We want an extending dining table for people in flats and small houses. Most days four eat at it, two a side. A few times a month it has to take six or eight, with 600 mm of edge each. The extra surface has to live inside the table, and you should be able to add room for six without opening it fully. Closed, keep it within 1,400 x 950 mm. It goes with ordinary dining chairs, seat 450 mm up, so the top belongs between 720 and 760 mm, with at least 150 mm free above the seat everywhere underneath. One person should open it with a pull of no more than 60 N. Where the surfaces meet, a step over 0.5 mm catches plates.

People will sit on it, so reckon with 1,000 N in the middle. Someone will also lean on the extended end: 200 N, 50 mm in from the edge and anywhere across the width, must not tip the table or push that end down more than 10 mm. Homes are dry in winter and damp in summer, and it must not jam in either. Keep it under 45 kg. It has to go up narrow stairs, so it should pack no more than 200 mm deep and go together with one ordinary spanner.

We'll make about 500 a year in our own joinery shop. The machines take one piece at a time and the tables are put together by hand. We have no moulds and no metalwork, so any metal fitting must be a standard catalogue item.

**Design reasoning**

**Seats set the lengths**

Three 600 mm places a side, plus 150 mm at each end for the end settings, make 2,100 mm open. Two places a side need 1,200 mm closed. For six, two a side and two at the ends need 1,500 mm, so one extension must work alone.

The severe load is 200 N on an extended end. The 1,000 N on the middle mainly loads the frame.

**Where the extra surface lives**

| Option | At these sizes | Result |
|---|---|---|
| Top parts in the middle, loose insert | The insert is 870 x 850 mm. It must fold to go between the side aprons, and it gives one open length only | No part-way length |
| End flaps that hang down | A 435 mm flap hangs to 305 mm above the floor, below the chair seat | Breaks the leg room |
| Leaves stored under a loose top, drawn out at each end | Each leaf works alone, and nothing hangs | Chosen |

Two leaves and a fixed centre board share the length under the top. With a 360 mm board and 435 mm leaves, the table is 1,230 mm closed, 1,665 mm with one leaf and 2,100 mm with both. A width of 850 mm gives each side about 350 mm for a setting and leaves 150 mm for dishes.

**Making a stored leaf come up level**

A leaf must rise by one panel and the slide strip above it, 18 + 1 = 19 mm, in its own length. Runners on a 2.5° slope do that: 435 x tan 2.5° = 19.0 mm. A wedge cut from each runner's top keeps the leaf level. Its inner edge lifts the top as it comes out, and the top drops behind it. Two guide pins let the top rise but not travel. To close, a hand lifts that end of the top and pushes the leaf back.

The near pair of runners is 476 mm between centres and the far pair 524 mm, so they pass with 2 mm between them. Each has 1 mm of play a side in its apron notch. In the middle support rail it has 0.7 mm below and 0.3 mm above, under a sloping hold-down. It slides on a 1 mm polyethylene strip in each, and the hold-down is polyethylene too. At 0.35 % movement per 1 % of moisture, a 4 % swing swells a 38 mm runner by 0.5 mm, less than that 1.0 mm.

**What a lean on the end does**

The load acts 445 mm outside the notch, and the hold-down is 555 mm inside it. At mid-width each runner takes 100 N, and its tail pushes up with 100 x 445 / 555 = 80 N. On a corner, the nearer runner of the near pair takes 200 x 663 / 476 = 279 N.

The runner's weakest section is at the innermost screw bore, 335 mm inside the load, where 13 mm of width remains in a height of 36.7 mm. Ignoring the glued-on leaf, 279 x 335 / 2,920 mm³ = 32 MPa. Clear beech breaks near 100 MPa.

The 38 mm height also brings the runner up to the slide strips when a leaf is out, so that the top's end is supported.

**Panels that stay flat and light**

Solid boards 850 mm wide would move several millimetres across the grain between seasons. Veneered plywood avoids that. At 650 kg/m³, 25 mm panels would add 9.5 kg to this 37 kg table and break the limit, so they are 18 mm.

**Legs that come off**

Glued mortises would leave a frame over 700 mm deep to carry upstairs. Instead, two M8 hanger bolts pull each leg diagonally against the apron ends through a corner brace. Tightened to 5 Nm, each pulls about 5 / (0.2 x 0.008) = 3.1 kN. A 9 mm gap between brace and leg lets the joint draw tight. All eight nuts take a 13 mm spanner.

**Pieces and how the shop makes them**

| Pieces | Material | Process | What it asks of the shape |
|---|---|---|---|
| Top, leaves, centre board | Ash-veneered plywood, lacquered | Routed, drilled, edge-grooved | Stock thickness; all holes from one face |
| Lippings | Ash, lacquered | Moulded, sawn, glued on, rounded | One section for four lengths |
| Legs | Ash, lacquered | Turned, flats routed, drilled in a jig | Smooth profile; flats that run out |
| Aprons | Ash, lacquered | Planed, sawn, routed, drilled | Notches open upward, left bare; flanks waxed once the strips are in |
| Support rail | Beech, waxed | Sawn, routed, drilled | Slots open upward |
| Runners | Beech, waxed | Sawn, slope routed, drilled | Screw heads below the sliding face |
| Hold-downs | Polyethylene board | Sawn, slope routed, drilled | Screw heads below the sliding face |
| Corner braces | Beech | Mitred, tongues routed, drilled | Screws square to the aprons |
| Stops | Beech | Sawn, drilled | Plain block |
| Guide pins | Beech, waxed | Turned | Chamfered lower end |
| Top strips, track strips | Self-adhesive polyethylene, 1 mm | Die-cut; top strips' ends bent warm | Constant width; one size for all eight tracks |

At 500 a year, jigs suit all of this. An end apron's two notches are routed in one set-up, with their flanks held to ±0.6 mm from one of them, because both runners are fixed to one leaf.

Bought parts are the hanger bolts, nuts, washers and spring washers, 4 mm wood screws and 8 x 25 mm dowels.

**Order of assembly**

1. Glue the support rail into the side aprons, then add the braces and end aprons. Stick the track strips into the slots and notches before waxing beside them.
2. Drive the hanger bolts into the legs and bolt the legs into the corners.
3. Lip the centre board, screw on its hold-downs and screw it to the frame.
4. Lip each leaf, then dowel, glue and screw on its runners. Slide it in and screw the stops under the tails.
5. Lip the top, add pins and top strips, and lower it on.

**Check against the brief**

| Target | Verdict |
|---|---|
| Closed within 1,400 x 950 mm | Met: 1,230 x 850 mm |
| Top 720 to 760 mm high | Met: 740 mm |
| 150 mm free above the seat | Met: 171 mm, under the aprons |
| Four, six or eight at 600 mm each | Met for edge length. At eight, a leg stands in the knee space of each outer side place; at six with one leaf out, in that of one place a side. The buyer must be asked whether a leg there will do; if not, the legs must move |
| Pull of 60 N at most | Not shown. The top puts 94 N on the leaf, and leaf and runners weigh 54 N. On polyethylene strips and hold-downs, at a guessed friction of 0.2, the pull is 0.2 x (94 + 148) + 148 x sin 2.5° = 55 N; above 0.22 it would miss. The friction on lacquer and waxed beech must be measured before release; if it is higher, the slides need a slicker material. Felt and waxed wood would take 52 to 64 N with fresh wax, and perhaps 115 N dry. Lifting the top's end helps |
| Step of 0.5 mm at most | Not shown: 0.1 mm at the stop and 0.0 pushed home with panels exactly 18 mm thick, but errors in thickness can add to it. In each table the centre board and top together must be 18 mm thicker than each leaf, to within 0.4 mm; to be tested |
| 1,000 N in the middle | Met by hand sum: with the support rail alone carrying it, 500 x 128 / 4,000 mm³ = 16 MPa under its slots |
| 200 N on the end, no tipping | Met: 89 Nm against about 178 Nm from the table's weight |
| End sinks 10 mm at most | Missed at a corner: an estimated 11 to 12 mm, against 6 mm at mid-width; to be tested. The leaf legs asked for below must take this load to the floor |
| No jamming in damp or dry | Play covers the swelling; to be tested |
| Under 45 kg | Met: 37 kg |
| Packs within 200 mm | Met: 119 mm, or 164 mm with the legs laid beneath |
| One ordinary spanner | Met |
| 500 a year, catalogue metal fittings | Met |

Two weak spots can't stay. About 178 / 0.495 = 360 N on the very end of one leaf tips the table, and people will sit there. Each leaf needs two legs of its own under its outer corners, on the floor whenever it is out; how they stow, within the 45 kg and off the leaf so that they add nothing to its pull, has to be worked out. With a leaf out, about 310 N on a corner of the loose top tilts it. A catch must hold the guide pins under the centre board whenever the top is down, which adds a move to each opening. The model that follows has neither the leaf legs nor the catch, and both hold up its release.

Some others stay open. The legs hold only about 33 mm of full hanger-bolt thread, four diameters; a pull-out test in ash must show that this keeps the 3.1 kN, or the legs must be thicker there for a longer thread. An unloaded leaf's outer end hangs about 0.8 mm low and can be pushed about 3 mm sideways. If both leaves are pushed fully opposite ways, neighbouring runners just touch. All these figures are estimates still to be tested.

design.py (build123d, millimetres) builds the pieces and their assembly, and ends with product, the parts list, where each made piece names the folder of its shop programs. Its other words: bodies: what moves as one, the first standing still; joins: how the copies of a body hold; joints: a tree, each at 0 in the pose drawn; after: joints that move first; lifts_off: kept on by its weight, or free to be pulled out; stops: copies that meet at the end of a range; order: each copy with the way it comes from, and how far; show: about six seconds of the product at work; comes_out: pulls right out; carries: the load of its use; yearly: how many are made in a year; spec: the ratings, loads, sizes and flows of such a product; turn: leaves its place by turning; tolerances: datums, sizes and fits that matter, by piece.

FILE: design.py
"""Ash draw-leaf dining table: two leaves on sloping runners, stored under a loose top."""
from math import cos, degrees, radians, sin, sqrt, tan

from build123d import *


# Top, leaves and centre board
LENGTH, WIDTH, HEIGHT = 1230, 850, 740
PANEL_T = 18
LEAF_L = 435
BOARD_L = LENGTH - 2 * LEAF_L
LEAF_Y = (LENGTH - LEAF_L) / 2
LIP_R = 2
LIP_W = 12
LIP_GROOVE_W, LIP_TONGUE_L, GLUE_GAP = 6, 6, 0.1  # a tongue sets each lipping's height on its panel
LIP_TONGUE_T, LIP_GROOVE_DEPTH = LIP_GROOVE_W - 2 * GLUE_GAP, LIP_TONGUE_L + 0.5
PULL_L, PULL_W, PULL_DEPTH, PULL_IN = 160, 20, 8, 33  # finger groove under each leaf's outer edge
STRIP_W, STRIP_T, STRIP_TURN = 50, 1, 40  # each top strip's ends turn up round the top's edge, so that a leaf cannot catch them
STRIP_L = LENGTH - 2 * LIP_R  # between the turns
TOP_Z = HEIGHT - PANEL_T
FRAME_H = TOP_Z - STRIP_T - PANEL_T

# Legs and aprons
LEG_X, LEG_Y = 365, 555
LEG_D, FOOT_D, FOOT_R = 45, 35, 3
TAPER_H = 450  # the leg swells in one arc up to here
FLAT, RUNOUT_R = 18.5, 100  # from the leg's axis to the flats that the aprons meet
APRON_H, EASE_R = 82, 1
APRON_T = 22
APRON_Z = FRAME_H - APRON_H
END_APRON_L, SIDE_APRON_L = 2 * (LEG_X - FLAT), 2 * (LEG_Y - FLAT)
TONGUE_T, TONGUE_L = 8, 10
GROOVE_W, GROOVE_DEPTH = TONGUE_T + 2 * GLUE_GAP, TONGUE_L + 0.5
RAIL_L = 2 * LEG_X - APRON_T  # between the shoulders

# Runners
SLOPE = 2.5  # lifts a leaf by one panel and the strip above it in its own length
RUNNER_W, TIP_H = 22, 21
TIP_Y, RUNNER_L = 590, 1110
RUNNER_H = 38  # with a leaf drawn, the top's end lies level on its runners, with the strips between
PLAY = 1  # on each side of a runner; it takes up the scatter in the spacing of the notches and of the dowels
NEAR_X = 238
NOTCH_W = RUNNER_W + 2 * PLAY
TRACK_W, TRACK_L = NOTCH_W - 2 * GLUE_GAP, APRON_T - 2  # a strip under each runner, in its notch and in the support rail
NOTCH_TOL = 0.6  # plus or minus, from flank to flank; an apron's two notches are routed in one set-up
FAR_X = NEAR_X + NOTCH_W  # the far pair runs outside the near pair
SLOT_X, SLOT_W = (NEAR_X + FAR_X) / 2, FAR_X - NEAR_X + NOTCH_W
STRIP_X = (-LEG_X, -SLOT_X, SLOT_X, LEG_X)  # over the side aprons and over the runners
TRAVEL = LEAF_L + 3  # the top drops freely behind a drawn leaf
STOP_L, STOP_T = 60, 12
TAN, COS, SIN = (f(radians(SLOPE)) for f in (tan, cos, sin))
NOTCH_DEPTH = TIP_H / COS + (TIP_Y - LEG_Y) * TAN  # in the middle of the end apron
SLOT_PLAY = 0.7  # under each runner in the support rail, so that its hold-down cannot pinch it
SLOT_DEPTH = TIP_H / COS + (TIP_Y + APRON_T / 2) * TAN + SLOT_PLAY + STRIP_T
STOP_Y = TRAVEL + (TIP_Y + APRON_T / 2 + (TIP_H + STOP_T) * SIN) / COS  # from the runner's tip
DOWEL_D, DOWEL_L, DOWEL_CHAMFER, DOWEL_FLUTES, FLUTE_R = 8, 25, 1, 16, 0.4  # two locate each runner on its leaf
RUNNER_DOWELS, DOWEL_IN_LEAF = (110, 320), 10
LEAF_BORE, RUNNER_BORE = DOWEL_IN_LEAF + 1, DOWEL_L - DOWEL_IN_LEAF + 1

# Hold-downs: the tail of each drawn runner bears flat on one, over the support rail
HOLD_L, HOLD_PLAY = 80, 0.3  # veneer packed behind a block takes up wear and raises the leaf's end
HOLD_T = TIP_Y * TAN - (RUNNER_H - TIP_H) / COS - HOLD_PLAY  # in its middle

# Guide pins
PIN_X, PIN_Y, PIN_L = 315, 40, 57
SOCKET_D, SOCKET_DEPTH, GUIDE_D = 19, 14, 20
PIN_D, PIN_CHAMFER = SOCKET_D - GLUE_GAP, 1.5

# Corner braces and leg bolts
BRACE_L, BRACE_H, BRACE_T = 76, APRON_H, 22  # glued in flush with the aprons
KEY_W, KEY_L, KEY_IN = 8, 6, 10  # a tongue on each mitre takes the bolts' pull into the apron
KEYWAY_W, KEYWAY_DEPTH = KEY_W + 2 * GLUE_GAP, KEY_L + 0.5
BRACE_REACH = APRON_T / 2 + BRACE_L / sqrt(2) - FLAT  # from the apron's end to the brace's tip
BRACE_Z = FRAME_H - APRON_H / 2
BRACE_FACE = APRON_T / sqrt(2) + BRACE_L / 2  # from the leg's axis
BOLT_D, BOLT_L, BOLT_THREAD, BOLT_WOOD = 8, 80, 32, 40  # M8 hanger bolt and its two threads
BOLT_PITCH, BOLT_LEAD, BOLT_SHANK, BOLT_POINT = 1.25, 3.6, 7.1, 3
BOLT_DOWN = (4 * BOLT_D, 8 * BOLT_D)  # from the leg's head
BOLT_SUNK, BOLT_PILOT, BOLT_CLEAR = 36, 6, 9  # driven against a depth stop
BOLT_PILOT_DEPTH = BOLT_SUNK + 1
WASHER_D, WASHER_BORE, WASHER_T = 24, 8.4, 2  # ISO 7093 M8
SPRING_WASHER_OD, SPRING_WASHER_S, SPRING_WASHER_B = 14.8, 2, 3  # DIN 127 B M8 pressed flat; it follows the wood as it shrinks
NUT_AF, NUT_H = 13, 6.8  # ISO 4032 M8, tightened to 5 Nm

# Wood screws
SCREW_D, HEAD_D, HOLD_SCREW, SHORT_SCREW, LONG_SCREW = 4, 8, 20, 30, 40
CLEAR_D, SINK_D, PILOT_D = 4.5, 9, 2.8
BRACE_SCREW_IN, BRACE_SCREW_DOWN, BRACE_GRIP = 21, (12, 48), 13  # clear of the washers
RUNNER_SCREWS, RUNNER_GRIP = (70, 215, 360), 17  # from the tip
STOP_SCREWS = (20, 42)  # from the striking face
HOLD_SCREW_Y, HOLD_GRIP = 20, 6  # the heads lie well under the sliding face
BOARD_SCREW_X, BOARD_SCREW_Y = 195, 150
SHORT_PILOT, LEAF_PILOT, LONG_PILOT = 18, 14, 24

SIDES = (-1, 1)
CORNERS = ((-1, -1), (1, -1), (1, 1), (-1, 1))
ON_BASE = (Align.CENTER, Align.CENTER, Align.MIN)
FLIP = Rot(180, 0, 0)
WEDGE = Pos(0, 0, TIP_H) * Rot(SLOPE, 0, 0)  # the runner's level face, at its tip
HOLD_FACE = Pos(0, 0, -HOLD_T) * Rot(-SLOPE, 0, 0)
NOTCH_FLOOR = Pos(0, 0, -NOTCH_DEPTH) * Rot(-SLOPE, 0, 0) * Pos(0, 0, -STRIP_T)  # from the apron's top edge; the strip lies on it
ENDS = ((Pos(), NEAR_X), (Rot(0, 0, 180), FAR_X))
HOLD_PLACES = [end * Pos(s * x) for end, x in ENDS for s in SIDES]
MITRES = {s: Pos(s * BRACE_L / 2) * Rot(0, 0, -s * 45) for s in SIDES}  # at the brace's tips, with y into the apron

# Places of holes, each in its own piece, with z pointing out of the hole
PIN_PLACES = [Pos(s * PIN_X, s * PIN_Y) for s in SIDES]
BOARD_SEATS = [Pos(s * LEG_X, t * BOARD_SCREW_Y, PANEL_T) for s in SIDES for t in SIDES] + [Pos(s * BOARD_SCREW_X, 0, PANEL_T) for s in SIDES]
RUNNER_SEATS = [WEDGE * Pos(0, y, -RUNNER_GRIP) * FLIP for y in RUNNER_SCREWS]
RUNNER_PILOTS = [Pos(0, STOP_Y + y) * FLIP for y in STOP_SCREWS]
RUNNER_BORES = [WEDGE * Pos(0, y) for y in RUNNER_DOWELS]
HOLD_SEATS = [Pos(0, t * HOLD_SCREW_Y, -HOLD_GRIP) * FLIP for t in SIDES]
HOLD_PILOTS = [p * Pos(0, t * HOLD_SCREW_Y) for p in HOLD_PLACES for t in SIDES]
STOP_SEATS = [Pos(0, y, -STOP_T) * FLIP for y in STOP_SCREWS]
BRACE_SEATS = [MITRES[s] * Pos(-s * BRACE_SCREW_IN, -BRACE_GRIP, BRACE_H / 2 - down) * Rot(90, 0, 0) for s in SIDES for down in BRACE_SCREW_DOWN]
BRACE_BOLTS = [Pos(0, 0, BRACE_H / 2 - down) * Rot(90, 0, 0) for down in BOLT_DOWN]
LEG_BOLTS = [Rot(0, 0, -45) * Pos(0, -LEG_D / 2, BRACE_Z) * p for p in BRACE_BOLTS]
SIDE_APRON_PILOTS = [Pos(t * BOARD_SCREW_Y, 0, APRON_H) for t in SIDES]
RAIL_PILOTS = [Pos(s * BOARD_SCREW_X, 0, APRON_H) for s in SIDES]


def apron_pilots(length):
    return [Pos(s * (length / 2 - BRACE_REACH + BRACE_SCREW_IN), APRON_T / 2, APRON_H - down) * Rot(-90, 0, 0) for s in SIDES for down in BRACE_SCREW_DOWN]


def keyway_x(length):
    return length / 2 - BRACE_REACH + KEY_IN


def leaf_holes(runner_x, from_tip):
    return [Pos(s * runner_x, LEAF_Y - TIP_Y + y) * FLIP for s in SIDES for y in from_tip]


def grooved_panel(length, all_round=True):
    """Grooved for its lippings: all round, or at the table's sides only."""
    width = WIDTH - 2 * LIP_W
    with BuildPart() as panel:
        Box(width, length, PANEL_T, align=ON_BASE)
        with BuildSketch(Plane.XY.offset(PANEL_T / 2)):
            Rectangle(width, length)
            Rectangle(width - 2 * LIP_GROOVE_DEPTH, length - 2 * LIP_GROOVE_DEPTH if all_round else length, mode=Mode.SUBTRACT)
        extrude(amount=LIP_GROOVE_W / 2, both=True, mode=Mode.SUBTRACT)
    return panel.part


def make_top_panel():
    with BuildPart() as panel:
        add(grooved_panel(LENGTH - 2 * LIP_W))
        with Locations(*[p * FLIP for p in PIN_PLACES]):
            Hole(SOCKET_D / 2, SOCKET_DEPTH)
    return panel.part


def leaf_panel(runner_x):
    with BuildPart() as panel:
        add(grooved_panel(LEAF_L - 2 * LIP_W))
        with BuildSketch():
            with Locations((0, PULL_IN - LEAF_L / 2)):
                SlotOverall(PULL_L, PULL_W)
        extrude(amount=PULL_DEPTH, mode=Mode.SUBTRACT)
        with Locations(*leaf_holes(runner_x, RUNNER_SCREWS)):
            Hole(PILOT_D / 2, LEAF_PILOT)
        with Locations(*leaf_holes(runner_x, RUNNER_DOWELS)):
            Hole(DOWEL_D / 2, LEAF_BORE)
    return panel.part


def make_near_leaf_panel():
    return leaf_panel(NEAR_X)


def make_far_leaf_panel():
    return leaf_panel(FAR_X)


def make_centre_board():
    with BuildPart() as board:
        add(grooved_panel(BOARD_L, all_round=False))
        with Locations(*PIN_PLACES):
            Hole(GUIDE_D / 2)
        with Locations(*HOLD_PILOTS):
            Hole(PILOT_D / 2)
        with Locations(*BOARD_SEATS):
            CounterSinkHole(CLEAR_D / 2, SINK_D / 2, PANEL_T, 90)
    return board.part


def mitred_lipping(length):
    """Its outer face lies on y = 0, its glue face on y = LIP_W."""
    with BuildPart() as lipping:
        Box(length, LIP_W, PANEL_T, align=(Align.CENTER, Align.MIN, Align.MIN))
        fillet(lipping.edges() - lipping.edges().group_by(Axis.Y)[-1], LIP_R)
        with Locations((0, LIP_W, PANEL_T / 2)):
            Box(length, 2 * LIP_TONGUE_L, LIP_TONGUE_T)
        with BuildSketch():
            Trapezoid(length, LIP_W + LIP_TONGUE_L, 45, align=(Align.CENTER, Align.MIN))
        extrude(amount=PANEL_T, mode=Mode.INTERSECT)
    return lipping.part


def make_end_lipping():
    return mitred_lipping(WIDTH)


def make_top_lipping():
    return mitred_lipping(LENGTH)


def make_leaf_lipping():
    return mitred_lipping(LEAF_L)


def make_board_lipping():
    with BuildPart() as lipping:
        Box(BOARD_L, LIP_W, PANEL_T, align=(Align.CENTER, Align.MIN, Align.MIN))
        fillet(lipping.edges().filter_by(Axis.X).group_by(Axis.Y)[0], LIP_R)
        with Locations((0, LIP_W, PANEL_T / 2)):
            Box(BOARD_L, 2 * LIP_TONGUE_L, LIP_TONGUE_T)
    return lipping.part


def leg_profile():
    with BuildSketch() as profile:
        with BuildLine():
            Polyline((FOOT_D / 2, 0), (0, 0), (0, FRAME_H), (LEG_D / 2, FRAME_H), (LEG_D / 2, TAPER_H))
            TangentArc((LEG_D / 2, TAPER_H), (FOOT_D / 2, 0), tangent=(0, -1))
        make_face()
        fillet(profile.vertices().group_by(Axis.Y)[0].sort_by(Axis.X)[-1], FOOT_R)
    return profile.sketch


def make_leg():
    """The flats face -x and -y, and the bolts stand between them."""
    with BuildPart() as leg:
        revolve(Plane.XZ * leg_profile(), Axis.Z)
        with BuildSketch(Plane.XZ, Plane.YZ):
            with Locations((-FLAT - RUNOUT_R, APRON_Z)):
                Circle(RUNOUT_R)
                Rectangle(2 * RUNOUT_R, APRON_H, align=(Align.CENTER, Align.MIN))
        extrude(amount=LEG_D, both=True, mode=Mode.SUBTRACT)
        with Locations(*LEG_BOLTS):
            Hole(BOLT_PILOT / 2, BOLT_PILOT_DEPTH)
    return leg.part


def apron_blank(length):
    """Its inner face looks toward +y."""
    with BuildPart() as apron:
        Box(length, APRON_T, APRON_H, align=ON_BASE)
        fillet(apron.edges().filter_by(Axis.X), EASE_R)
        with Locations(*[(s * keyway_x(length), APRON_T / 2) for s in SIDES]):  # grooves for the braces
            Box(KEYWAY_W, 2 * KEYWAY_DEPTH, APRON_H, align=ON_BASE, mode=Mode.SUBTRACT)
        with Locations(*apron_pilots(length)):
            Hole(PILOT_D / 2, SHORT_PILOT)
    return apron.part


def end_apron(runner_x):
    with BuildPart() as apron:
        add(apron_blank(END_APRON_L))
        with Locations(*[Pos(s * runner_x, 0, APRON_H) * NOTCH_FLOOR for s in SIDES]):
            Box(NOTCH_W, 2 * APRON_T, RUNNER_H, align=ON_BASE, mode=Mode.SUBTRACT)
    return apron.part


def make_near_apron():
    return end_apron(NEAR_X)


def make_far_apron():
    return end_apron(FAR_X)


def make_side_apron():
    with BuildPart() as apron:
        add(apron_blank(SIDE_APRON_L))
        with Locations((0, APRON_T / 2)):  # groove for the support rail
            Box(GROOVE_W, 2 * GROOVE_DEPTH, APRON_H, align=ON_BASE, mode=Mode.SUBTRACT)
        with Locations(*SIDE_APRON_PILOTS):
            Hole(PILOT_D / 2, LONG_PILOT)
    return apron.part


def make_support_rail():
    with BuildPart() as rail:
        Box(RAIL_L, APRON_T, APRON_H, align=ON_BASE)
        fillet(rail.edges().filter_by(Axis.X), EASE_R)
        Box(RAIL_L + 2 * TONGUE_L, TONGUE_T, APRON_H, align=ON_BASE)
        with Locations(*[(s * SLOT_X, 0, APRON_H - SLOT_DEPTH) for s in SIDES]):
            Box(SLOT_W, APRON_T, SLOT_DEPTH, align=ON_BASE, mode=Mode.SUBTRACT)
        with Locations(*RAIL_PILOTS):
            Hole(PILOT_D / 2, LONG_PILOT)
    return rail.part


def make_corner_brace():
    """The nuts bear on y = 0, and the mitres on the aprons."""
    with BuildPart() as brace:
        with BuildSketch():
            Trapezoid(BRACE_L, BRACE_T, 45, align=(Align.CENTER, Align.MIN))
            with Locations(*[MITRES[s] * Pos(-s * KEY_IN) for s in SIDES]):
                Rectangle(KEY_W, 2 * KEY_L)
        extrude(amount=BRACE_H / 2, both=True)
        with Locations(*BRACE_BOLTS):
            Hole(BOLT_CLEAR / 2)
        with Locations(*BRACE_SEATS):
            CounterSinkHole(CLEAR_D / 2, SINK_D / 2, BRACE_T, 90)
    return brace.part


def make_runner():
    """It slides on z = 0, with its tip at y = 0."""
    with BuildPart() as runner:
        Box(RUNNER_W, RUNNER_L, RUNNER_H, align=(Align.CENTER, Align.MIN, Align.MIN))
        fillet(runner.edges().filter_by(Axis.Y), EASE_R)
        split(bisect_by=Plane(WEDGE), keep=Keep.BOTTOM)
        with Locations(*RUNNER_SEATS):
            CounterSinkHole(CLEAR_D / 2, SINK_D / 2, RUNNER_H, 90)
        with Locations(*RUNNER_PILOTS):
            Hole(PILOT_D / 2, LONG_PILOT)
        with Locations(*RUNNER_BORES):
            Hole(DOWEL_D / 2, RUNNER_BORE)
    return runner.part


def make_hold_down():
    """It lies against the centre board on z = 0."""
    with BuildPart() as block:
        Box(RUNNER_W, HOLD_L, STOP_T, align=(Align.CENTER, Align.CENTER, Align.MAX))
        split(bisect_by=Plane(HOLD_FACE), keep=Keep.TOP)
        with Locations(*HOLD_SEATS):
            CounterSinkHole(CLEAR_D / 2, SINK_D / 2, STOP_T, 90)
    return block.part


def make_stop():
    with BuildPart() as stop:
        Box(RUNNER_W, STOP_L, STOP_T, align=(Align.CENTER, Align.MIN, Align.MAX))
        with Locations(*STOP_SEATS):
            CounterSinkHole(CLEAR_D / 2, SINK_D / 2, STOP_T, 90)
    return stop.part


def make_guide_pin():
    with BuildPart() as pin:
        Cylinder(PIN_D / 2, PIN_L, align=ON_BASE)
        chamfer(pin.edges().filter_by(GeomType.CIRCLE).sort_by(Axis.Z)[0], PIN_CHAMFER)
    return pin.part


def make_top_strip():
    outer_r = LIP_R + STRIP_T
    with BuildPart() as strip:
        with BuildSketch(Plane.XZ):
            with Locations((0, outer_r)):
                SlotCenterToCenter(STRIP_L, 2 * outer_r)
                SlotCenterToCenter(STRIP_L, 2 * LIP_R, mode=Mode.SUBTRACT)
            Trapezoid(STRIP_L + 2 * outer_r * tan(radians(STRIP_TURN)), outer_r, 90 - STRIP_TURN, align=(Align.CENTER, Align.MIN), mode=Mode.INTERSECT)
        extrude(amount=STRIP_W / 2, both=True)
    return strip.part


def make_track_strip():
    with BuildPart() as strip:
        Box(TRACK_W, TRACK_L, STRIP_T, align=ON_BASE)
    return strip.part


def make_dowel():
    with BuildPart() as dowel:
        Cylinder(DOWEL_D / 2, DOWEL_L)
        chamfer(dowel.edges().filter_by(GeomType.CIRCLE), DOWEL_CHAMFER)
        with PolarLocations(DOWEL_D / 2, DOWEL_FLUTES, 180 / DOWEL_FLUTES):
            Cylinder(FLUTE_R, DOWEL_L, mode=Mode.SUBTRACT)
    return dowel.part


def make_hanger_bolt():
    """The point of the wood thread is at the origin."""
    with BuildPart() as bolt:
        Cylinder(BOLT_D / 2, BOLT_WOOD, align=ON_BASE)
        chamfer(bolt.edges().sort_by(Axis.Z)[0], BOLT_POINT)
        with Locations((0, 0, BOLT_WOOD)):
            Cylinder(BOLT_SHANK / 2, BOLT_L - BOLT_WOOD, align=ON_BASE)
        with Locations((0, 0, BOLT_L - BOLT_THREAD)):
            Cylinder(BOLT_D / 2, BOLT_THREAD, align=ON_BASE)
    return bolt.part


def make_washer():
    with BuildPart() as washer:
        Cylinder(WASHER_D / 2, WASHER_T, align=ON_BASE)
        Hole(WASHER_BORE / 2)
    return washer.part


def make_spring_washer():
    with BuildPart() as washer:
        Cylinder(SPRING_WASHER_OD / 2, SPRING_WASHER_S, align=(Align.CENTER, Align.CENTER, Align.MIN))
        Cylinder(SPRING_WASHER_OD / 2 - SPRING_WASHER_B, 3 * SPRING_WASHER_S, mode=Mode.SUBTRACT)
        with Locations(Location((SPRING_WASHER_OD / 2, 0, SPRING_WASHER_S / 2), (30, 0, 0))):  # the slanting split
            Box(SPRING_WASHER_OD / 2, 0.12 * SPRING_WASHER_B + 0.1, 4 * SPRING_WASHER_S, mode=Mode.SUBTRACT)
    return washer.part


def make_nut():
    with BuildPart() as nut:
        with BuildSketch():
            RegularPolygon(NUT_AF / 2, 6, major_radius=False)
        extrude(amount=NUT_H)
        Hole(BOLT_D / 2)
    return nut.part


def make_screw(length):
    """Countersunk wood screw; the top of the head is at the origin."""
    head_h, point = (HEAD_D - SCREW_D) / 2, 1.2 * SCREW_D
    with BuildPart() as screw:
        with BuildSketch(Plane.XZ):
            Polygon((0, 0), (0, -length), (SCREW_D / 2, point - length), (SCREW_D / 2, -head_h), (HEAD_D / 2, 0), align=None)
        revolve(axis=Axis.Z)
    return screw.part


def edges_of(length, width):
    """Places of the lippings of a panel: its two ends, then its two sides."""
    return [Rot(0, 0, a) * Pos(0, -length / 2) for a in (0, 180)], [Rot(0, 0, a) * Pos(0, -width / 2) for a in (90, 270)]


if __name__ == "__main__":
    leg, side_apron, brace = make_leg(), make_side_apron(), make_corner_brace()
    runner, stop, hold_down, dowel = make_runner(), make_stop(), make_hold_down(), make_dowel()
    pin, top_strip, track_strip = make_guide_pin(), make_top_strip(), make_track_strip()
    end_lipping, top_lipping, leaf_lipping, board_lipping = make_end_lipping(), make_top_lipping(), make_leaf_lipping(), make_board_lipping()
    bolt, washer, spring_washer, nut = make_hanger_bolt(), make_washer(), make_spring_washer(), make_nut()
    hold_screw, short_screw, long_screw = make_screw(HOLD_SCREW), make_screw(SHORT_SCREW), make_screw(LONG_SCREW)

    far = Rot(0, 0, 180)
    sunk = Pos(0, 0, (HEAD_D - SINK_D) / 2)
    top, board = Pos(0, 0, TOP_Z), Pos(0, 0, FRAME_H)
    leaves = [Pos(0, -LEAF_Y, FRAME_H), far * Pos(0, -LEAF_Y, FRAME_H)]
    corners = [Pos(sx * LEG_X, sy * LEG_Y) * Rot(0, 0, 180 + 90 * k) for k, (sx, sy) in enumerate(CORNERS)]
    braces = [c * Rot(0, 0, -45) * Pos(0, -BRACE_FACE, BRACE_Z) for c in corners]
    runners = [end * Pos(s * x, -TIP_Y, FRAME_H) * WEDGE.inverse() for end, x in ENDS for s in SIDES]

    stops = [r * Pos(0, STOP_Y) for r in runners]
    tracks = [end * Pos(s * x, -LEG_Y, FRAME_H) * NOTCH_FLOOR for end, x in ENDS for s in SIDES]
    tracks += [end * Pos(s * x, 0, FRAME_H - SLOT_DEPTH) for end, x in ENDS for s in SIDES]
    top_ends, top_sides = edges_of(LENGTH, WIDTH)
    leaf_ends, leaf_sides = edges_of(LEAF_L, WIDTH)

    assembly = Compound(children=[
        Pos(0, -LEG_Y, APRON_Z) * make_near_apron(),  # Near apron-1
        far * Pos(0, -LEG_Y, APRON_Z) * make_far_apron(),  # Far apron-1
        *[Rot(0, 0, a) * Pos(0, -LEG_X, APRON_Z) * side_apron for a in (270, 90)],  # Side apron
        Pos(0, 0, APRON_Z) * make_support_rail(),  # Support rail-1
        *[t * track_strip for t in tracks],  # Track strip
        *[b * brace for b in braces],  # Corner brace
        *[c * leg for c in corners],  # Leg
        *[c * p * Pos(0, 0, -BOLT_SUNK) * bolt for c in corners for p in LEG_BOLTS],  # Hanger bolt
        *[b * p * washer for b in braces for p in BRACE_BOLTS],  # Washer
        *[b * p * Pos(0, 0, WASHER_T) * spring_washer for b in braces for p in BRACE_BOLTS],  # Spring washer
        *[b * p * Pos(0, 0, WASHER_T + SPRING_WASHER_S) * nut for b in braces for p in BRACE_BOLTS],  # Nut
        *[b * p * sunk * short_screw for b in braces for p in BRACE_SEATS],  # Brace screw
        board * make_centre_board(),  # Centre board-1
        *[board * p * board_lipping for p in top_sides],  # Board lipping
        *[board * p * sunk * long_screw for p in BOARD_SEATS],  # Board screw
        *[board * p * hold_down for p in HOLD_PLACES],  # Hold-down
        *[board * p * q * sunk * hold_screw for p in HOLD_PLACES for q in HOLD_SEATS],  # Hold-down screw
        leaves[0] * make_near_leaf_panel(),  # Near leaf panel-1
        leaves[1] * make_far_leaf_panel(),  # Far leaf panel-1
        *[leaf * p * end_lipping for leaf in leaves for p in leaf_ends],  # End lipping
        *[leaf * p * leaf_lipping for leaf in leaves for p in leaf_sides],  # Leaf lipping
        *[r * runner for r in runners],  # Runner
        *[r * p * sunk * short_screw for r in runners for p in RUNNER_SEATS],  # Runner screw
        *[r * p * Pos(0, 0, DOWEL_IN_LEAF - DOWEL_L / 2) * dowel for r in runners for p in RUNNER_BORES],  # Dowel
        *[s * stop for s in stops],  # Stop
        *[s * p * sunk * short_screw for s in stops for p in STOP_SEATS],  # Stop screw
        top * make_top_panel(),  # Top panel-1
        *[top * p * end_lipping for p in top_ends],  # End lipping
        *[top * p * top_lipping for p in top_sides],  # Top lipping
        *[top * p * Pos(0, 0, SOCKET_DEPTH - PIN_L) * pin for p in PIN_PLACES],  # Guide pin
        *[top * Pos(x, 0, -STRIP_T) * Rot(0, 0, 90) * top_strip for x in STRIP_X],  # Top strip
    ])


def copies(name, first, count):
    return [f"{name}-{first + k}" for k in range(count)]


def put(names, way, travel):
    return {"put": names, "from": list(way), "travel": travel}


def lipping_steps(ends, sides, side=-1):
    ways = ((0, side, 0), (0, -side, 0), (-side, 0, 0), (side, 0, 0))
    return [put([name], way, 30) for name, way in zip(ends + sides, ways)]


def notch_tolerances(runner_x):
    """An end apron is gauged from its top edge, the outer flank of one notch and its inner face."""
    first, *flanks = ([s * runner_x + t * NOTCH_W / 2, 0, APRON_H - TIP_H / 2] for s in SIDES for t in SIDES)
    return {"datums": [[0, 0, APRON_H], first, [0, APRON_T / 2, APRON_H / 2]], "features": [{"at": at, "place": NOTCH_TOL} for at in flanks]}


UP, DOWN = (0, 0, 1), (0, 0, -1)
LEAVES = (("near leaf", -1), ("far leaf", 1))
HONEY = "#dca538 ash"  # amber lacquer; each panel is sprayed once its lippings are on and cut flush
ASH = {"material": "ash", "finish": HONEY}
VENEERED = {"material": "plywood", "finish": HONEY}  # bought with ash veneer on both faces
BEECH = {"material": "beech", "finish": "#b9814a beech"}
WAXED = {"material": "beech", "finish": "#b9814a waxed beech"}  # paraffin wax on all wood that slides, the notches' flanks too, once their strips are in
POLYETHYLENE = {"material": "polyethylene", "finish": "white polyethylene"}  # the strips are bought as self-adhesive sheet
MADE = {"Top panel": VENEERED, "Near leaf panel": VENEERED, "Far leaf panel": VENEERED, "Centre board": VENEERED,
        "End lipping": ASH, "Top lipping": ASH, "Leaf lipping": ASH, "Board lipping": ASH,
        "Leg": ASH, "Near apron": ASH, "Far apron": ASH, "Side apron": ASH,
        "Support rail": WAXED, "Runner": WAXED, "Guide pin": WAXED, "Corner brace": BEECH, "Stop": BEECH,
        "Hold-down": POLYETHYLENE, "Top strip": POLYETHYLENE, "Track strip": POLYETHYLENE}

joins = [["Support rail-1", apron, "glue"] for apron in copies("Side apron", 1, 2)]
joins += [[lipping, "Centre board-1", "glue"] for lipping in copies("Board lipping", 1, 2)]
joins += [[strip, under, "glue"] for strip, under in zip(copies("Track strip", 1, 8), 2 * ["Near apron-1"] + 2 * ["Far apron-1"] + 4 * ["Support rail-1"])]
bodies = {"frame": ["Centre board-1"]}

# The frame is glued up, then the legs are bolted into its corners
order = [{"put": ["Support rail-1"]}, put(["Side apron-1"], (-1, 0, 0), 30), put(["Side apron-2"], (1, 0, 0), 30)]
order += [put([f"Corner brace-{k + 1}"], (-sx, 0, 0), 30) for k, (sx, sy) in enumerate(CORNERS)]
order += [put(["Near apron-1"], (0, -1, 0), 30), put(["Far apron-1"], (0, 1, 0), 30), put(copies("Track strip", 1, 6), UP, 60), put(copies("Track strip", 7, 2), UP, 60)]
for k, (sx, sy) in enumerate(CORNERS):
    inward, bolts = (-sx, -sy, 0), 2 * k + 1
    joins += [[f"Corner brace-{k + 1}", apron, "glue"] for apron in ("Near apron-1" if sy < 0 else "Far apron-1", "Side apron-1" if sx < 0 else "Side apron-2")]
    ways = [(0, -sy, 0), (-sx, 0, 0)] if sx == sy else [(-sx, 0, 0), (0, -sy, 0)]
    order += [put(copies("Brace screw", 4 * k + 1 + 2 * i, 2), way, 50) for i, way in enumerate(ways)]
    order += [{"group": f"leg {k + 1}", "steps": [{"put": [f"Leg-{k + 1}"]}, put(copies("Hanger bolt", bolts, 2), inward, 50)]},
              put([f"@leg {k + 1}"], (sx, sy, 0), 120), *[put(copies(piece, bolts, 2), inward, 30) for piece in ("Washer", "Spring washer", "Nut")]]

# The centre board is lipped, takes its hold-downs, and is screwed onto the frame
order += [{"group": "centre", "steps": [{"put": ["Centre board-1"]}, put(["Board lipping-1"], (1, 0, 0), 30), put(["Board lipping-2"], (-1, 0, 0), 30),
                                        put(copies("Hold-down", 1, 4), DOWN, 20), put(copies("Hold-down screw", 1, 8), DOWN, 40)]},
          put(["@centre"], UP, 50), put(copies("Board screw", 1, 6), UP, 50)]

# Each leaf is lipped, and its runners are dowelled, glued and screwed on at the bench; once dry it is slid in and takes its stops
for k, (name, side) in enumerate(LEAVES):
    panel = f"{name.capitalize()} panel-1"
    ends, sides, bars, blocks = (copies(piece, 2 * k + 1, 2) for piece in ("End lipping", "Leaf lipping", "Runner", "Stop"))
    dowels, bar_screws, block_screws = copies("Dowel", 4 * k + 1, 4), copies("Runner screw", 6 * k + 1, 6), copies("Stop screw", 4 * k + 1, 4)
    bodies[name] = [panel, *ends, *sides, *bars, *dowels, *blocks, *bar_screws, *block_screws]
    joins += [[piece, panel, "glue"] for piece in ends + sides + bars + dowels] + [[dowel, bars[i // 2], "glue"] for i, dowel in enumerate(dowels)]
    under = (0, side * SIN, -COS)
    order += [{"group": name, "steps": [{"put": [panel]}, *lipping_steps(ends, sides, side), put(dowels, DOWN, 30), put(bars, DOWN, 30), put(bar_screws, DOWN, 60)]},
              put([f"@{name}"], (0, side * COS, SIN), RUNNER_L), put(blocks, under, 30), put(block_screws, under, 50)]

# The top is lipped, takes its pins and strips, and is lowered into place
ends, sides, pins, strips = copies("End lipping", 5, 2), copies("Top lipping", 1, 2), copies("Guide pin", 1, 2), copies("Top strip", 1, len(STRIP_X))
bodies["top"] = ["Top panel-1", *ends, *sides, *pins, *strips]
joins += [[piece, "Top panel-1", "glue"] for piece in ends + sides + pins + strips]
order += [{"group": "top", "steps": [{"put": ["Top panel-1"]}, *lipping_steps(ends, sides), put(pins, DOWN, 30), put(strips, DOWN, 10)]},
          put(["@top"], UP, 80)]

LIFT = PANEL_T + 2 * STRIP_T  # a leaf passes under the top
LIFT_OFF = PIN_L - SOCKET_DEPTH - STRIP_T  # the pins leave their holes
TILT = 3  # a hand may lift one end this far with the pins still in their holes; no stop ends it
TILT_LIFT = LENGTH / 2 * tan(radians(TILT)) + STRIP_T
RIDE_GAP = 0.4  # the show moves in straight steps, which would sink the top up to 0.25 into a leaf


def riding(leaf, side, drawn, seconds):
    """The top rides on the inner edge of a leaf that is drawn so far, and pivots on its other end."""
    slope = drawn * SIN / (STRIP_L / 2 + BOARD_L / 2 + drawn)
    return {"move": {leaf: drawn, "top.slide": slope * STRIP_L / 2 + RIDE_GAP, "top.turn": side * degrees(slope)}, "seconds": seconds, "steady": True}


STAGES = (1, 2, 3)
show = []
for leaf, side in LEAVES:
    show += [riding(leaf, side, 0, 0.1)] + [riding(leaf, side, TRAVEL * k / len(STAGES), 0.45) for k in STAGES] + [{"move": {"top.slide": 0, "top.turn": 0}, "seconds": 0.3}]
show += [{"move": {"top.slide": 0}, "seconds": 0.8}]
for leaf, side in LEAVES:
    show += [riding(leaf, side, TRAVEL * k / len(STAGES), 0.3) for k in (*reversed(STAGES), 0)] + [{"move": {"top.slide": 0}, "seconds": 0.1}]

LEAF_LOAD, LOAD_Y = 200, LENGTH / 2 + LEAF_L - 50  # the rating of a drawn leaf, 50 inside its end
TAIL_LOAD = 250  # one runner's tail presses up so hard with that load on the leaf's corner

product = {
    "name": "Ash draw-leaf dining table",
    "yearly": 500,
    "pieces": {
        **{name: {"folder": name.lower().replace(" ", "_").replace("-", "_"), **look} for name, look in MADE.items()},
        "Hanger bolt": {"bought": "hanger screw for table legs, M8 and wood thread 8, 80 long", "material": "zinc steel", "finish": "zinc steel", "grams": 19.4,
                        "threads": [{"male": True, "d": BOLT_D, "pitch": BOLT_PITCH, "from": [0, 0, BOLT_L - BOLT_THREAD], "to": [0, 0, BOLT_L]},
                                    {"male": True, "d": BOLT_D, "pitch": -BOLT_LEAD, "from": [0, 0, 0], "to": [0, 0, BOLT_WOOD]}]},
        "Washer": {"bought": "large washer ISO7093 M8, 24 x 2, zinc steel", "material": "mild steel", "finish": "zinc steel", "grams": 6.2},
        "Spring washer": {"bought": "spring lock washer M8, DIN 127 B, 8.1 x 14.8 x 2", "material": "zinc steel", "finish": "zinc steel", "grams": 1.6},
        "Nut": {"bought": "ISO4032 M8"},
        "Dowel": {"bought": "wood dowel 8 x 25, beech, fluted", "material": "beech", "finish": "beech", "grams": 0.8},
        "Hold-down screw": {"bought": f"WOOD {SCREW_D}x{HOLD_SCREW}"},
        **{name: {"bought": f"WOOD {SCREW_D}x{SHORT_SCREW}"} for name in ("Brace screw", "Runner screw", "Stop screw")},
        "Board screw": {"bought": f"WOOD {SCREW_D}x{LONG_SCREW}"}},
    "bodies": bodies,
    "joins": joins,
    "joints": [
        # Nothing holds the top up: it falls back onto its strips, and lifts right off its pins
        {"name": "top", "type": "turn-slide", "on": "frame", "moves": "top", "at": [0, 0, TOP_Z - TILT_LIFT], "axis": UP, "about": [1, 0, 0],
         "range": {"slide": [0, LIFT_OFF], "turn": [-TILT, TILT]}, "after": {"top.slide": TILT_LIFT}, "lifts_off": True, "comes_out": True},
        # A hand lifts the top first only to close a leaf; on its way out the leaf lifts the top itself
        {"name": "near leaf", "type": "slide", "on": "frame", "moves": "near leaf", "at": [0, -LEG_Y, FRAME_H - NOTCH_DEPTH], "axis": [0, -COS, SIN], "range": [0, TRAVEL], "after": {"top.slide": LIFT}},
        {"name": "far leaf", "type": "slide", "on": "frame", "moves": "far leaf", "at": [0, LEG_Y, FRAME_H - NOTCH_DEPTH], "axis": [0, COS, SIN], "range": [0, TRAVEL], "after": {"top.slide": LIFT}}],
    "stops": [{"joint": "near leaf", "at": 0, "between": ["End lipping-2", "Centre board-1"]},
              {"joint": "near leaf", "at": TRAVEL, "between": ["Stop-1", "Support rail-1"]},
              {"joint": "far leaf", "at": 0, "between": ["End lipping-4", "Centre board-1"]},
              {"joint": "far leaf", "at": TRAVEL, "between": ["Stop-3", "Support rail-1"]},
              {"joint": "top.slide", "at": 0, "between": ["Top strip-1", "Centre board-1"]}],
    "tolerances": {"Near apron": notch_tolerances(NEAR_X), "Far apron": notch_tolerances(FAR_X)},
    "order": order,
    "show": show,
    "carries": [{"on": ["Top panel-1"], "newtons": 1000}],
    "spec": {"size": [WIDTH, LENGTH, HEIGHT], "grams": 37000,
             "loads": [*[{"on": f"{leaf.capitalize()} panel-1", "after": {leaf: TRAVEL}, "newtons": LEAF_LOAD, "way": DOWN, "at": [0, side * LOAD_Y, HEIGHT]} for leaf, side in LEAVES],
                       {"on": "Hold-down-1", "newtons": TAIL_LOAD, "way": UP, "at": [-NEAR_X, 0, FRAME_H - HOLD_T]}]},
}
